We need a gear coupling for the drive lines we supply to crane and mill builders. It joins a gearbox output to a drum or roll shaft at 1:1, and we expect to ship about 1,200 a year. The worst torque, starts included, is 7,500 N m. It runs at up to 1,500 rpm and reverses many times a shift.

Both shafts are 90 mm m6 to ISO R775, with 170 mm long ends, and carry a 25 x 14 key to DIN 6885-1. The machines stand on frames that bend and settle, so allow for 1.25 degrees of angle at each shaft and 1.25 mm of parallel offset. Each shaft also creeps up to 2 mm either way along its length as things warm up. The fitters can set the space between the shaft ends to whatever you ask for. The whole thing has to turn inside a 240 mm circle and be no longer than 200 mm. Keep it under 30 kg, because it hangs on the machines' bearings.

It will live in dust at up to 80 °C. Whatever lubricant it needs has to stay in, and the crew must be able to top it up without taking the coupling apart. They also want to inspect the wearing faces without shifting either machine, and to get the coupling off a shaft again years later.

The designer's answer:

**What the brief comes down to**

At 7,500 N m, a tooth ring of 84 mm pitch radius carries 7,500 / 0.084 = 89 kN. The program rates the coupling at 8,400 N m, 12% more; the sums below use the brief's 7,500 N m. Reversing rules out a loose fit on the shaft, which would hammer the key. Angle, offset and creep must all be taken inside 240 x 200 mm.

**Decisions**

1. **Two meshes, 56 mm apart.** A single toothed mesh takes an angle but no parallel offset. Two meshes tilted opposite ways take both. At 56 mm apart, 1.25 mm of offset needs asin(1.25 / 56) = 1.28° at each mesh, so I design for 1.5°. Putting the teeth at mid-hub would space them 91 mm apart, but each sleeve would grow by 17.5 mm. But with angle and offset both in full it cuts the tilt from 2.53° to 1.25 + 0.79 = 2.04°, so the teeth must move there. Barrelling, backlash and seals are to be worked out for that tilt, and the free turn will grow. Each seal, 24 mm from its pivot, would sit only 6.5 mm from the hub's end chamfer, which must be shortened to keep the seal on the barrel as the shafts creep.

2. **Barrelled hub teeth against straight sleeve teeth.** Straight teeth on both sides would bear on their ends as soon as the shafts tilt. Each hub flank is crowned to a 340 mm radius, so at 1.5° the contact moves 340 x sin 1.5° = 8.9 mm from the middle. The sleeve teeth reach 13.75 mm. A 525 mm radius would put the contact right at their end. The hub teeth are thinned by 0.4 mm for backlash, of which full tilt uses about 0.3 mm.

3. **84 teeth of module 2.** Module 3 on the same pitch circle would have 56 teeth, each carrying half as much again, and its tips would cut 1 mm deeper into the sleeve wall. With half of the 84 teeth working, each takes 2.1 kN.

4. **The sleeve centres on the tooth tips.** The tips lie on a 172 mm sphere inside 172.2 mm sleeve roots, so the hub pivots like a ball with 0.1 mm of radial play. At 1,500 rpm, about 5.6 kg of sleeves running 0.1 mm out pulls with 5.6 x 0.0001 x 157² = 14 N.

5. **Shrink fit plus key.** The keyway, 25 mm wide and 5.4 mm deep, suits the 25 x 14 key. The bore is 89.925 to 89.94 mm, which is 0.073 to 0.110 mm tight on the shaft.
   - At the loosest, the pressure is about 57 N/mm². With friction of 0.15 over 83 mm of length, less the keyway's width, the fit grips with about 8,200 N m. That is 9% over the need, on assumed friction and before the surfaces bed in, and under the rated 8,400 N m.
   - A bore 0.02 mm larger would grip with only about 6,000 N m and leave the key 1,500 N m: 33 kN on about 5 x 83 mm, or 80 N/mm². The key would hold, but the hub could shift against it at each reversal.
   - With that larger bore, even hubs 100 mm long would grip with only about 7,100 N m. They would make the coupling 206 mm long and add 3 kg, so the hubs stay at 85 mm.

6. **Two identical sleeves, bolted in the middle.** Each sleeve needs an inward lip to hold its seal and stop the hub. The 162.4 mm lip can't pass the 172 mm teeth, so a one-piece sleeve with two lips can't be assembled. Loose end rings would solve that, but they make two bolted, sealed joints where a split sleeve has one.

7. **Eighteen fitted M6 bolts.** At 12 N m beyond the lock nut's own drag, each bolt clamps with about 12 / (0.2 x 0.006) = 10 kN. Friction alone then carries 18 x 10 kN x 0.15 x 0.101 m = 2.7 kN m, well short of the need. The bolts therefore have ground shanks in holes reamed to 6.5 mm through both flanges. Without friction, each shank takes 7,500 / 0.101 / 18 = 4.1 kN, or 125 N/mm².

8. **O-rings close to the teeth.** Each 5.7 mm cord sits in a 4.6 mm deep space, a squeeze of 19%. It lies 24 mm from the pivot, so 1.5° moves the hub under it by 0.63 mm. With the radial play added and the hub midway in its float, the squeeze stays between about 7 and 32%. A ring 20 mm further out would see 1.15 mm of movement and lose contact.

9. **Grease through the flange rims.** Each sleeve has one M8 x 1 port between two bolts. Once the flanges are joined, the ports lie opposite each other: grease goes in at one until it leaves the other. A shallow recess in each flange face spreads it round the joint.

**Making them**

- **Hubs, 2,400 a year, 42CrMo4:** die-forged, tempered, turned, hobbed and broached. The 160 mm barrel lies 1.5 mm below the tooth roots, so the hob runs out freely. The teeth are induction hardened, then the bore and seal land are ground.
- **Sleeves, 2,400 a year, 42CrMo4:** die-forged rings, turned. A pinion cutter shapes the teeth, because a pull broach can't pass the lip. The cutter runs out into a 4 mm relief. Nitriding hardens the teeth and keeps the thin ring round. The outside is painted.
- **Flange holes:** drilled and reamed with the two sleeves together, then match-marked.
- **Gasket:** oil-proof fibre card, 0.5 mm, cut with a steel-rule die. Its webs outside the bolt holes are 2.55 mm wide, under the 3 mm such a die should have, so the gasket must grow from 214 mm to the flange's full 215 mm, which makes them 3.05 mm; the cut is still to be tested.
- **Bolts, 21,600 a year, 23MnB4:** cold headed, thread rolled, tempered to class 10.9, ground and zinc plated.
- **Bought:** nitrile O-rings 159.3 x 5.7, ISO 7719 all-metal lock nuts, DIN 906 taper plugs.

**Assembly on site**

1. Grease the O-rings, lay them in their grooves and hang a sleeve on each shaft.
2. Heat each hub to 175 °C at most and push it onto the keyed shaft. The bore opens by about 0.17 mm, against 0.11 mm of tightness at most. Close the keyway with sealant.
3. Once the hub is cool, draw the sleeve over its chamfered end and into mesh. Keeping the seal clear of the hot hub takes 57 mm of bare shaft, so 142 of the 170 mm is used; mid-hub teeth take at least 17.5 mm more.
4. Set the gap between the hubs, now 6 mm but to grow for creep, and align the shafts.
5. Grease the teeth, place the gasket and close the flanges with the match marks side by side.
6. Tap in the bolts, fit the nuts and tighten crosswise.
7. Fill with grease and fit both plugs.

**Check against the brief**

| Target | Verdict |
|---|---|
| 7,500 N m | The bolts hold: 125 N/mm², where class 10.9 yields in shear at about 0.58 x 900 = 520. The fit, and so the key's share, isn't shown yet: see the reversing row. The sleeve's body, 5.5 mm thick beside the teeth, sees about 28 N/mm² in shear. Tooth contact and wear at full tilt: to be tested |
| 1,500 rpm | Centring pull is small; balance to be tested |
| Reversing | Not shown: with friction of 0.13, the loosest fit in 5 would grip with only about 7,100 N m and could shift against its key. Friction and bedding-in are to be worked out, and the bore made tighter if the grip falls short. Its grip is to be tested, as is tooth wear |
| 1.25° at each shaft | Met with no offset: 1.5° |
| 1.25 mm offset | Met with no angle: 56 x tan 1.5° = 1.47 mm. **Missed with both in full**: they can add up to 2.5° at one mesh, and the backlash is used up at 1.8°, hence the move in 1 |
| 2 mm creep each way | Met with the shafts in line: 2.75 mm out, 3 mm in. **Missed at full angle or offset**: only about 0.9 mm out remains at each hub, and with 1.25° on both shafts about 1.3 mm in. The hub gap and the room before each lip must grow; how far is to be worked out with the new tilt |
| 240 mm circle, 200 mm long | Met: 215 and 176 mm, which leaves 24 mm for the wider hub gap |
| Under 30 kg | Met: about 25 kg, and about 1 kg more with the longer sleeves |
| 80 °C, dust, lubricant kept in | Nitrile suits the heat, up to about 100 °C; sealing life to be tested. **Not met at the 2.04° in 1**: the squeeze would fall to (1.1 - 0.85 - 0.1) / 5.7 = 3%, so groove or cord must change with the teeth |
| Top up without dismantling | Met: two rim ports |
| Inspect without shifting machines | Met: unbolt the flanges and slide the sleeves, 57 mm long, back along the 85 mm of bare shaft |
| Removal | Four M16 puller holes in each hub, at 45° to the keyway. A cold hub may need about 276 kN, or 69 kN on each screw; two screws would take 138 kN each, more than the 130 kN that class 10.9 is proofed to. Still warm it first; its machine must be moved back |

**Trade-offs I accept**

- Creep and tilt share one allowance, so making room for both in full lengthens the coupling and its sleeves.
- Backlash gives about 0.27° of free turn at each mesh, and more once it suits the new tilt, felt at every reversal.
- Sleeves reamed together must be replaced as a pair.
- The flange is only 1.75 mm thick on either side of the port thread.
- The bolt heads are exposed, so the machine needs a fixed guard. This stays open until the buyer confirms one.

**Open points**

The model below doesn't have these yet, and all hold up its release:

- mid-hub teeth, the shorter end chamfer and what follows from the new tilt
- more room for creep
- a bore whose grip is shown
- the 215 mm gasket

Also open, outside the model: the buyer's word that the machine has a fixed guard.

design.py (build123d, millimetres) builds the pieces and their assembly, and ends with product, the parts list, where each made piece names the folder of its shop programs. Its other words: bodies: what moves as one, the first standing still; joints: a tree, each at 0 in the pose drawn; holds_by: the pair that keeps a setting, or hand, or load; stops: copies that meet at the end of a range; order: each copy with the way it comes from, and how far; show: about six seconds of the product at work; stands: false if it is held, hung or bolted down; mounted: what a wall, door or bench holds; spins: how it spins; part_of: the larger machine; yearly: how many are made in a year; spec: the ratings, loads, sizes and flows of such a product; fills: oil, gas, sand, potting or vacuum in a vessel, not drawn.

FILE: design.py
from math import acos, cos, pi, radians, sin, sqrt, tan

from build123d import *


# Teeth
MODULE = 2
TEETH = 84
PRESSURE_ANGLE = 20
BACKLASH = 0.4  # taken off the hub's teeth; full tilt uses 0.3 of it
CROWN_R = 340  # the barrelling of the hub's flanks, hobbed to within 0.01 where they bear
ROOT_FILLET = 0.6
PITCH_R = MODULE * TEETH / 2
TIP_R = PITCH_R + MODULE  # a sphere, on which the sleeve centres
ROOT_R = PITCH_R - 1.25 * MODULE  # straight along the tooth

# Hub: z from its inner end
HUB_D = 160
HUB_L = 85
HUB_GAP = 6
SHAFT_D = 90  # m6, to ISO R775
BORE_D = SHAFT_D - 0.07
KEY_W = 25  # DIN 6885-1 keyway, JS9, for a key 25 x 14; the fitter closes it with sealant against the grease
KEY_DEPTH = 5.4
KEY_CORNER = 0.6
BORE_CHAMFER = 1
LEAD_L = 12  # leads the O-ring onto the barrel
LEAD_ANGLE = 15
LEAD_BLEND = 10  # eases the O-ring over the top of the lead
INNER_ROUND = 1.5
PULLER_HOLES, PULLER_CIRCLE, PULLER_ANGLE = 4, 122, 45  # in the inner end, to draw the hub off its shaft
PULLER_D, PULLER_PITCH, PULLER_THREAD_L, PULLER_DRILL_L = 16, 2, 20, 26
FACE_W = 30
MESH_Z = 25
TOOTH_CHAMFER = 1
COLLAR_FILLET = 0.8
EDGE = 0.5
END_R = HUB_D / 2 - LEAD_L * tan(radians(LEAD_ANGLE))
FACE_Z0, FACE_Z1 = MESH_Z - FACE_W / 2, MESH_Z + FACE_W / 2
TIP_END_R = sqrt(TIP_R**2 - (FACE_W / 2 - TOOTH_CHAMFER) ** 2)
SIDE_R = TIP_END_R - TOOTH_CHAMFER

# Sleeve: z from its joint face
SLEEVE_D = 185
SLEEVE_L = 57
SLEEVE_ROUND = 2
FLANGE_D = 215
FLANGE_T = 11.5
FLANGE_FILLET = 1
RECESS_D = 181  # spreads the grease round the joint
RECESS_L = 3
RELIEF_D = 174  # grease room and cutter run-out at both ends of the teeth
STEP_FILLET = 0.6
RING_Z0, RING_Z1 = 14, 41.5
RING_TIP_R = PITCH_R - 0.75 * MODULE
RING_ROOT_R = TIP_R + 0.1  # the hub swells by up to 0.03 of this on its shaft
LIP_Z = 45.5
LIP_D = 162.4  # clears the barrel at full tilt
STOP_WALL = 2.5  # between the hub's tooth ends and the O-ring
O_RING_D, CORD = 159.3, 5.7  # JIS B 2401 G160, drawn free; squeezed 19%, and 7 to 32% at full tilt
GROOVE_D = 169.2
GROOVE_W = 7.6
GROOVE_EDGE = 0.3
GROOVE_Z0 = LIP_Z + STOP_WALL
GROOVE_Z, GROOVE_Z1 = GROOVE_Z0 + GROOVE_W / 2, GROOVE_Z0 + GROOVE_W

# Fitted flange bolts of class 10.9 with ISO 4762 heads, and ISO 7719 all-metal lock nuts
BOLTS = 18
BOLT_CIRCLE = 202
BOLT_D, BOLT_PITCH, BOLT_L = 6, 1, 32
BOLT_HOLE = 6.5  # H7, reamed through both sleeves together
MARK_D, MARK_DEPTH, MARK_ANGLE = 2, 0.3, 180  # match marks: side by side, they pair the holes and set the ports opposite
HOLE_MOUTH = 7.1  # clears the fillet under the head
SHANK_D = BOLT_HOLE - 0.01  # ground, and js6 on the hole's size once plated: it centres the sleeves and carries the shear
SHANK_L, THREAD_L = 21, 9.5
HEAD_D, HEAD_H, HEAD_FILLET = 10, 6, 0.3
SOCKET_AF, SOCKET_DEPTH = 5, 3.3
NUT_AF, NUT_H, NUT_CHAMFER = 10, 6, 1.1

# Grease port in the flange's rim, between two bolts, for a DIN 906 taper plug
PORT_ANGLE = 90  # the two ports lie opposite each other
PLUG_D, PLUG_PITCH, PLUG_L = 8, 1, 8
PLUG_AF, PLUG_SOCKET = 4, 4
PLUG_SUNK = 0.5
PORT_THREAD_L, PORT_DRILL_L = 10.5, 13
PASSAGE_D, PASSAGE_L = 4, 24
PORT_Z = FLANGE_T / 2

GASKET_T = 0.5
GASKET_D = FLANGE_D - 2 * EDGE
GASKET_HOLE = BOLT_HOLE + 0.4

TILT = 1.5  # degrees at each mesh
TORQUE = 8400  # N m
KEY_FORCE = round(2000 * TORQUE / (SHAFT_D + KEY_DEPTH))  # N
MID_Z = HUB_L + HUB_GAP / 2
MESH_OFFSET = HUB_GAP / 2 + MESH_Z
FLOAT = GASKET_T / 2 + LIP_Z - HUB_GAP / 2 - FACE_Z1  # until the tooth ends meet the lip; full tilt leaves 0.5 of it


def polar(r, angle):
    return r * cos(angle), r * sin(angle)


def corners(sketch, *points):
    return [sketch.vertices().sort_by_distance(point)[0] for point in points]


def half_tooth(r, thinned=0):
    """Half the angle, in radians, that an involute tooth spans at radius r."""
    alpha = radians(PRESSURE_ANGLE)
    at_r = acos(PITCH_R * cos(alpha) / r)
    return (pi * MODULE / 2 - thinned) / (2 * PITCH_R) + tan(alpha) - alpha - tan(at_r) + at_r


def between_flanks(flank):
    """The face between a flank, given by three points, and its mirror image."""
    other = [(x, -y) for x, y in flank]
    with BuildSketch(mode=Mode.PRIVATE) as space:
        with BuildLine():
            ThreePointArc(flank)
            Line(flank[2], other[2])
            ThreePointArc(other[::-1])
            Line(other[0], flank[0])
        make_face()
    return space.sketch


def hub_space(offset):
    """A tooth space of the hub, which widens with its distance from the middle of the teeth."""
    thinned = BACKLASH + 2 * (CROWN_R - sqrt(CROWN_R**2 - offset**2))
    flank = [polar(r, pi / TEETH - half_tooth(r, thinned)) for r in (ROOT_R, PITCH_R, TIP_R + EDGE)]
    with BuildSketch(mode=Mode.PRIVATE) as space:
        add(between_flanks(flank))
        fillet(space.vertices().group_by(Axis.X)[0], ROOT_FILLET)
    return space.sketch


def make_hub():
    tip = [(TIP_END_R, FACE_Z0 + TOOTH_CHAMFER), (TIP_R, MESH_Z), (TIP_END_R, FACE_Z1 - TOOTH_CHAMFER)]
    with BuildPart() as crowned_space:
        for offset in (-FACE_W / 2 - 1, 0, FACE_W / 2 + 1):
            with BuildSketch(Plane.XY.offset(MESH_Z + offset)):
                add(hub_space(offset))
        loft()
    with BuildPart() as hub:
        with BuildSketch(Plane.XZ) as section:
            with BuildLine():
                Polyline(tip[2], (SIDE_R, FACE_Z1), (HUB_D / 2, FACE_Z1), (HUB_D / 2, HUB_L - LEAD_L), (END_R, HUB_L),
                         (BORE_D / 2, HUB_L), (BORE_D / 2, 0), (HUB_D / 2, 0), (HUB_D / 2, FACE_Z0), (SIDE_R, FACE_Z0), tip[0])
                ThreePointArc(tip)
            make_face()
            chamfer(section.vertices().group_by(Axis.X)[0], BORE_CHAMFER)
            fillet(corners(section, (HUB_D / 2, FACE_Z0), (HUB_D / 2, FACE_Z1)), COLLAR_FILLET)
            fillet(corners(section, (HUB_D / 2, HUB_L - LEAD_L)), LEAD_BLEND)
            fillet(corners(section, (HUB_D / 2, 0)), INNER_ROUND)
        revolve()
        with Locations(-Plane.XY), PolarLocations(PULLER_CIRCLE / 2, PULLER_HOLES, PULLER_ANGLE):
            Hole(PULLER_D / 2, PULLER_THREAD_L)
            Hole((PULLER_D - PULLER_PITCH) / 2, PULLER_DRILL_L)
        with BuildSketch():
            RectangleRounded(SHAFT_D / 2 + KEY_DEPTH, KEY_W, KEY_CORNER, align=(Align.MIN, Align.CENTER))
        extrude(amount=HUB_L, mode=Mode.SUBTRACT)
        with PolarLocations(0, TEETH, start_angle=180 / TEETH):
            add(crowned_space.part, mode=Mode.SUBTRACT)
    return hub.part


def rim_plane(angle):
    """In the middle of the flange's rim, facing outward."""
    return Plane(origin=(*polar(FLANGE_D / 2, radians(angle)), PORT_Z), x_dir=(0, 0, 1), z_dir=(*polar(1, radians(angle)), 0))


def make_sleeve():
    flank = [polar(r, half_tooth(r)) for r in (RING_TIP_R - EDGE, PITCH_R, RING_ROOT_R)]
    with BuildPart() as sleeve:
        with BuildSketch(Plane.XZ) as section:
            Polygon((RECESS_D / 2, 0), (FLANGE_D / 2, 0), (FLANGE_D / 2, FLANGE_T), (SLEEVE_D / 2, FLANGE_T),
                    (SLEEVE_D / 2, SLEEVE_L), (LIP_D / 2, SLEEVE_L), (LIP_D / 2, LIP_Z), (RELIEF_D / 2, LIP_Z),
                    (RELIEF_D / 2, RING_Z1), (RING_TIP_R, RING_Z1), (RING_TIP_R, RING_Z0 + TOOTH_CHAMFER),
                    (RING_TIP_R + TOOTH_CHAMFER, RING_Z0), (RELIEF_D / 2, RING_Z0), (RELIEF_D / 2, RECESS_L),
                    (RECESS_D / 2, RECESS_L), align=None)
            with Locations((0, GROOVE_Z)):
                Rectangle(GROOVE_D, GROOVE_W, mode=Mode.SUBTRACT)
            fillet(corners(section, (SLEEVE_D / 2, FLANGE_T)), FLANGE_FILLET)
            fillet(corners(section, (SLEEVE_D / 2, SLEEVE_L)), SLEEVE_ROUND)
            fillet(corners(section, (RECESS_D / 2, RECESS_L), (RELIEF_D / 2, RING_Z0), (RELIEF_D / 2, RING_Z1), (RELIEF_D / 2, LIP_Z),
                           (GROOVE_D / 2, GROOVE_Z0), (GROOVE_D / 2, GROOVE_Z1)), STEP_FILLET)
            fillet(corners(section, (LIP_D / 2, LIP_Z), (LIP_D / 2, GROOVE_Z0), (LIP_D / 2, GROOVE_Z1)), GROOVE_EDGE)
            chamfer(corners(section, (FLANGE_D / 2, 0), (FLANGE_D / 2, FLANGE_T), (LIP_D / 2, SLEEVE_L)), EDGE)
        revolve()
        with BuildSketch(Plane.XY.offset(RING_Z0)):
            with PolarLocations(0, TEETH):
                add(between_flanks(flank))
        extrude(amount=RING_Z1 - RING_Z0, mode=Mode.SUBTRACT)
        with Locations((0, 0, FLANGE_T)), PolarLocations(BOLT_CIRCLE / 2, BOLTS):
            CounterSinkHole(BOLT_HOLE / 2, HOLE_MOUTH / 2, counter_sink_angle=90)
        with Locations(rim_plane(PORT_ANGLE)):
            for d, depth in ((PLUG_D, PORT_THREAD_L), (PLUG_D - PLUG_PITCH, PORT_DRILL_L), (PASSAGE_D, PASSAGE_L)):
                Hole(d / 2, depth)
        with Locations(rim_plane(MARK_ANGLE)):
            Hole(MARK_D / 2, MARK_DEPTH)
    return sleeve.part


def make_gasket():
    with BuildPart() as gasket:
        with BuildSketch():
            Circle(GASKET_D / 2)
            Circle(RECESS_D / 2, mode=Mode.SUBTRACT)
            with PolarLocations(BOLT_CIRCLE / 2, BOLTS):
                Circle(GASKET_HOLE / 2, mode=Mode.SUBTRACT)
        extrude(amount=GASKET_T / 2, both=True)
    return gasket.part


def make_o_ring():
    with BuildPart() as ring:
        Torus((O_RING_D + CORD) / 2, CORD / 2)
    return ring.part


def make_bolt():
    with BuildPart() as bolt:
        with BuildSketch(Plane.XZ) as section:
            Polygon((0, -BOLT_L), (BOLT_D / 2, -BOLT_L), (BOLT_D / 2, -SHANK_L - (SHANK_D - BOLT_D) / 2), (SHANK_D / 2, -SHANK_L),
                    (SHANK_D / 2, 0), (HEAD_D / 2, 0), (HEAD_D / 2, HEAD_H), (0, HEAD_H), align=None)
            chamfer(corners(section, (BOLT_D / 2, -BOLT_L), (HEAD_D / 2, HEAD_H)), EDGE)
            fillet(corners(section, (SHANK_D / 2, 0)), HEAD_FILLET)
        revolve()
        with BuildSketch(Plane.XY.offset(HEAD_H)):
            RegularPolygon(SOCKET_AF / 2, 6, major_radius=False)
        extrude(amount=-SOCKET_DEPTH, mode=Mode.SUBTRACT)
    return bolt.part


def make_nut():
    with BuildPart() as nut:
        Cylinder(NUT_AF / 2 + 1, NUT_H, align=(Align.CENTER, Align.CENTER, Align.MIN))
        chamfer(nut.edges().filter_by(GeomType.CIRCLE), NUT_CHAMFER)
        with BuildSketch():
            RegularPolygon(NUT_AF / 2, 6, major_radius=False)
            Circle(BOLT_D / 2, mode=Mode.SUBTRACT)
        extrude(amount=NUT_H, mode=Mode.INTERSECT)
    return nut.part


def make_grease_plug():
    with BuildPart() as plug:
        Cylinder(PLUG_D / 2, PLUG_L, align=(Align.CENTER, Align.CENTER, Align.MAX))
        chamfer(plug.edges().filter_by(GeomType.CIRCLE), EDGE)
        with BuildSketch():
            RegularPolygon(PLUG_AF / 2, 6, major_radius=False)
        extrude(amount=-PLUG_SOCKET, mode=Mode.SUBTRACT)
    return plug.part


if __name__ == "__main__":
    hub, sleeve, gasket, o_ring = make_hub(), make_sleeve(), make_gasket(), make_o_ring()
    bolt, nut, plug = make_bolt(), make_nut(), make_grease_plug()
    middle = Pos(0, 0, MID_Z)
    halves = [middle * Rot(180, 0, 0), middle]
    sleeves = [half * Pos(0, 0, GASKET_T / 2) for half in halves]
    holes = PolarLocations(BOLT_CIRCLE / 2, BOLTS).locations
    assembly = Compound(children=[
        *[half * Pos(0, 0, HUB_GAP / 2) * hub for half in halves],  # Hub
        *[place * sleeve for place in sleeves],  # Sleeve
        middle * gasket,  # Gasket-1
        *[place * Pos(0, 0, GROOVE_Z) * o_ring for place in sleeves],  # O-ring
        *[place * rim_plane(PORT_ANGLE).offset(-PLUG_SUNK).location * plug for place in sleeves],  # Grease plug
        *[sleeves[1] * hole * Pos(0, 0, FLANGE_T) * bolt for hole in holes],  # Bolt
        *[sleeves[0] * hole * Pos(0, 0, FLANGE_T) * nut for hole in holes],  # Nut
    ])

ALL_BOLTS = [f"Bolt-{n + 1}" for n in range(BOLTS)]
ALL_NUTS = [f"Nut-{n + 1}" for n in range(BOLTS)]
UP, DOWN = [0, 0, 1], [0, 0, -1]
# Each mesh floats endwise and tilts about any diameter through the middle of its teeth; only the tilt about Y is listed
# About the shaft it turns only by its backlash. Both meshes share the one gap between the hubs.
# TILT is the rated angle, kept by aligning the shafts; the backlash is used up at 1.8 degrees
MESH = {"type": "turn-slide", "axis": UP, "about": [0, 1, 0], "range": {"turn": [-TILT, TILT], "slide": [-HUB_GAP, FLOAT]}}

product = {
    "name": "Crowned-tooth gear coupling",
    "yearly": 1200,
    "part_of": "shaft line of a crane or mill drive",
    "pieces": {
        "Hub": {"folder": "hub", "material": "alloy steel 42CrMo4", "finish": "oiled steel"},
        "Sleeve": {"folder": "sleeve", "material": "alloy steel 42CrMo4", "finish": "#2d4350 paint"},
        "Gasket": {"folder": "gasket", "material": "card", "finish": "dark grey card"},  # oil-proof fibre sheet
        "O-ring": {"bought": f"ORING {O_RING_D}x{CORD}", "material": "rubber NBR"},  # 50 Shore A, so that the sleeve goes on by hand
        "Grease plug": {"bought": f"DIN 906 taper screw plug M{PLUG_D}x{PLUG_PITCH}", "material": "steel", "finish": "blackened steel", "grams": 3,
                        "threads": [{"male": True, "d": PLUG_D, "pitch": PLUG_PITCH, "from": [0, 0, 0], "to": [0, 0, -PLUG_L]}]},  # its taper is drawn parallel
        "Bolt": {"folder": "bolt", "material": "bolt steel 23MnB4", "finish": "zinc steel",
                 "threads": [{"male": True, "d": BOLT_D, "pitch": BOLT_PITCH, "from": [0, 0, THREAD_L - BOLT_L], "to": [0, 0, -BOLT_L]}]},
        "Nut": {"bought": f"ISO 7719 all-metal lock nut M{BOLT_D} class 10", "material": "steel", "finish": "zinc steel", "grams": 2.6,
                "threads": [{"male": False, "d": BOLT_D, "pitch": BOLT_PITCH, "from": [0, 0, 0], "to": [0, 0, NUT_H]}]},  # its locking crown is drawn plain
    },
    "bodies": {
        "driving hub": ["Hub-1"],
        "sleeves": ["Sleeve-1", "Sleeve-2", "Gasket-1", "O-ring-1", "O-ring-2", "Grease plug-1", "Grease plug-2", *ALL_BOLTS, *ALL_NUTS],
        "driven hub": ["Hub-2"],
    },
    "joints": [  # the O-rings hold the sleeves; in service the shafts hold both hubs
        {"name": "lower mesh", "on": "driving hub", "moves": "sleeves", "at": [0, 0, MID_Z - MESH_OFFSET], "holds_by": ["O-ring-1", "Hub-1"], **MESH},
        {"name": "upper mesh", "on": "sleeves", "moves": "driven hub", "at": [0, 0, MID_Z + MESH_OFFSET], "holds_by": ["O-ring-2", "Hub-2"], **MESH},
    ],
    "stops": [
        {"joint": "lower mesh.slide", "at": FLOAT, "between": ["Sleeve-1", "Hub-1"]},
        {"joint": "upper mesh.slide", "at": FLOAT, "between": ["Hub-2", "Sleeve-2"]},
        {"joint": "lower mesh.slide", "at": -HUB_GAP, "between": ["Hub-2", "Hub-1"]},
        {"joint": "upper mesh.slide", "at": -HUB_GAP, "between": ["Hub-2", "Hub-1"]},
    ],
    "stands": False,  # it hangs between two shafts and turns with them
    "mounted": ["Hub-1", "Hub-2"],
    "spins": {"axis": UP, "at": [0, 0, 0]},
    "order": [  # as built at the works; on site the hubs are shrunk onto their shafts before the flanges are closed
        {"put": ["Sleeve-1"]},
        {"put": ["O-ring-1"], "from": DOWN, "travel": 20},
        {"put": ["Hub-1"], "from": UP, "travel": 100},
        {"put": ["Gasket-1"], "from": UP, "travel": 20},
        {"group": "driven half", "steps": [
            {"put": ["Sleeve-2"]},
            {"put": ["O-ring-2"], "from": UP, "travel": 20},
            {"put": ["Hub-2"], "from": DOWN, "travel": 100}]},
        {"put": ["@driven half"], "from": UP, "travel": 40},
        {"put": ALL_BOLTS, "from": UP, "travel": 50},
        {"put": ALL_NUTS, "from": DOWN, "travel": 20},
        {"put": ["Grease plug-1"], "from": [0, -1, 0], "travel": 20},
        {"put": ["Grease plug-2"], "from": [0, 1, 0], "travel": 20},
    ],
    "show": [
        {"move": {"lower mesh.turn": TILT, "upper mesh.turn": TILT}, "seconds": 0.7},  # shafts at an angle
        {"move": {"lower mesh.turn": -TILT, "upper mesh.turn": -TILT}, "seconds": 0.9},
        {"move": {"upper mesh.turn": TILT}, "seconds": 0.6},  # shafts parallel and offset
        {"move": {"lower mesh.turn": 0, "upper mesh.turn": 0}, "seconds": 0.5},
        {"move": {"lower mesh.slide": FLOAT, "upper mesh.slide": FLOAT}, "seconds": 0.5},  # end float
        {"move": {"lower mesh.slide": -FLOAT, "upper mesh.slide": -FLOAT}, "seconds": 0.6},
        {"move": {"lower mesh.slide": 0, "upper mesh.slide": 0}, "seconds": 0.4},
        {"move": {"spin": 360}, "seconds": 2.5, "steady": True},  # the drive, at 1:1, with the shafts in line
    ],
    "fills": [{"in": "Sleeve-1", "of": "grease", "litres": 0.12}],  # it fills both sleeves, once shafts close the bores
    "spec": {
        "size": [FLANGE_D, FLANGE_D, 2 * MID_Z], "grams": 25000,
        "mates": [["Hub-1", f"keyed hub {SHAFT_D}"], ["Hub-2", f"keyed hub {SHAFT_D}"]],
        "loads": [  # the rated torque as a couple on keyway and bore; the two forces act only together, and leave no side load
            {"on": "Hub-2", "newtons": KEY_FORCE, "way": [0, 1, 0], "at": [(SHAFT_D + KEY_DEPTH) / 2, KEY_W / 2, MID_Z + MESH_OFFSET]},
            {"on": "Hub-2", "newtons": KEY_FORCE, "way": [0, -1, 0], "at": [0, -BORE_D / 2, MID_Z + MESH_OFFSET]}],
    },
}
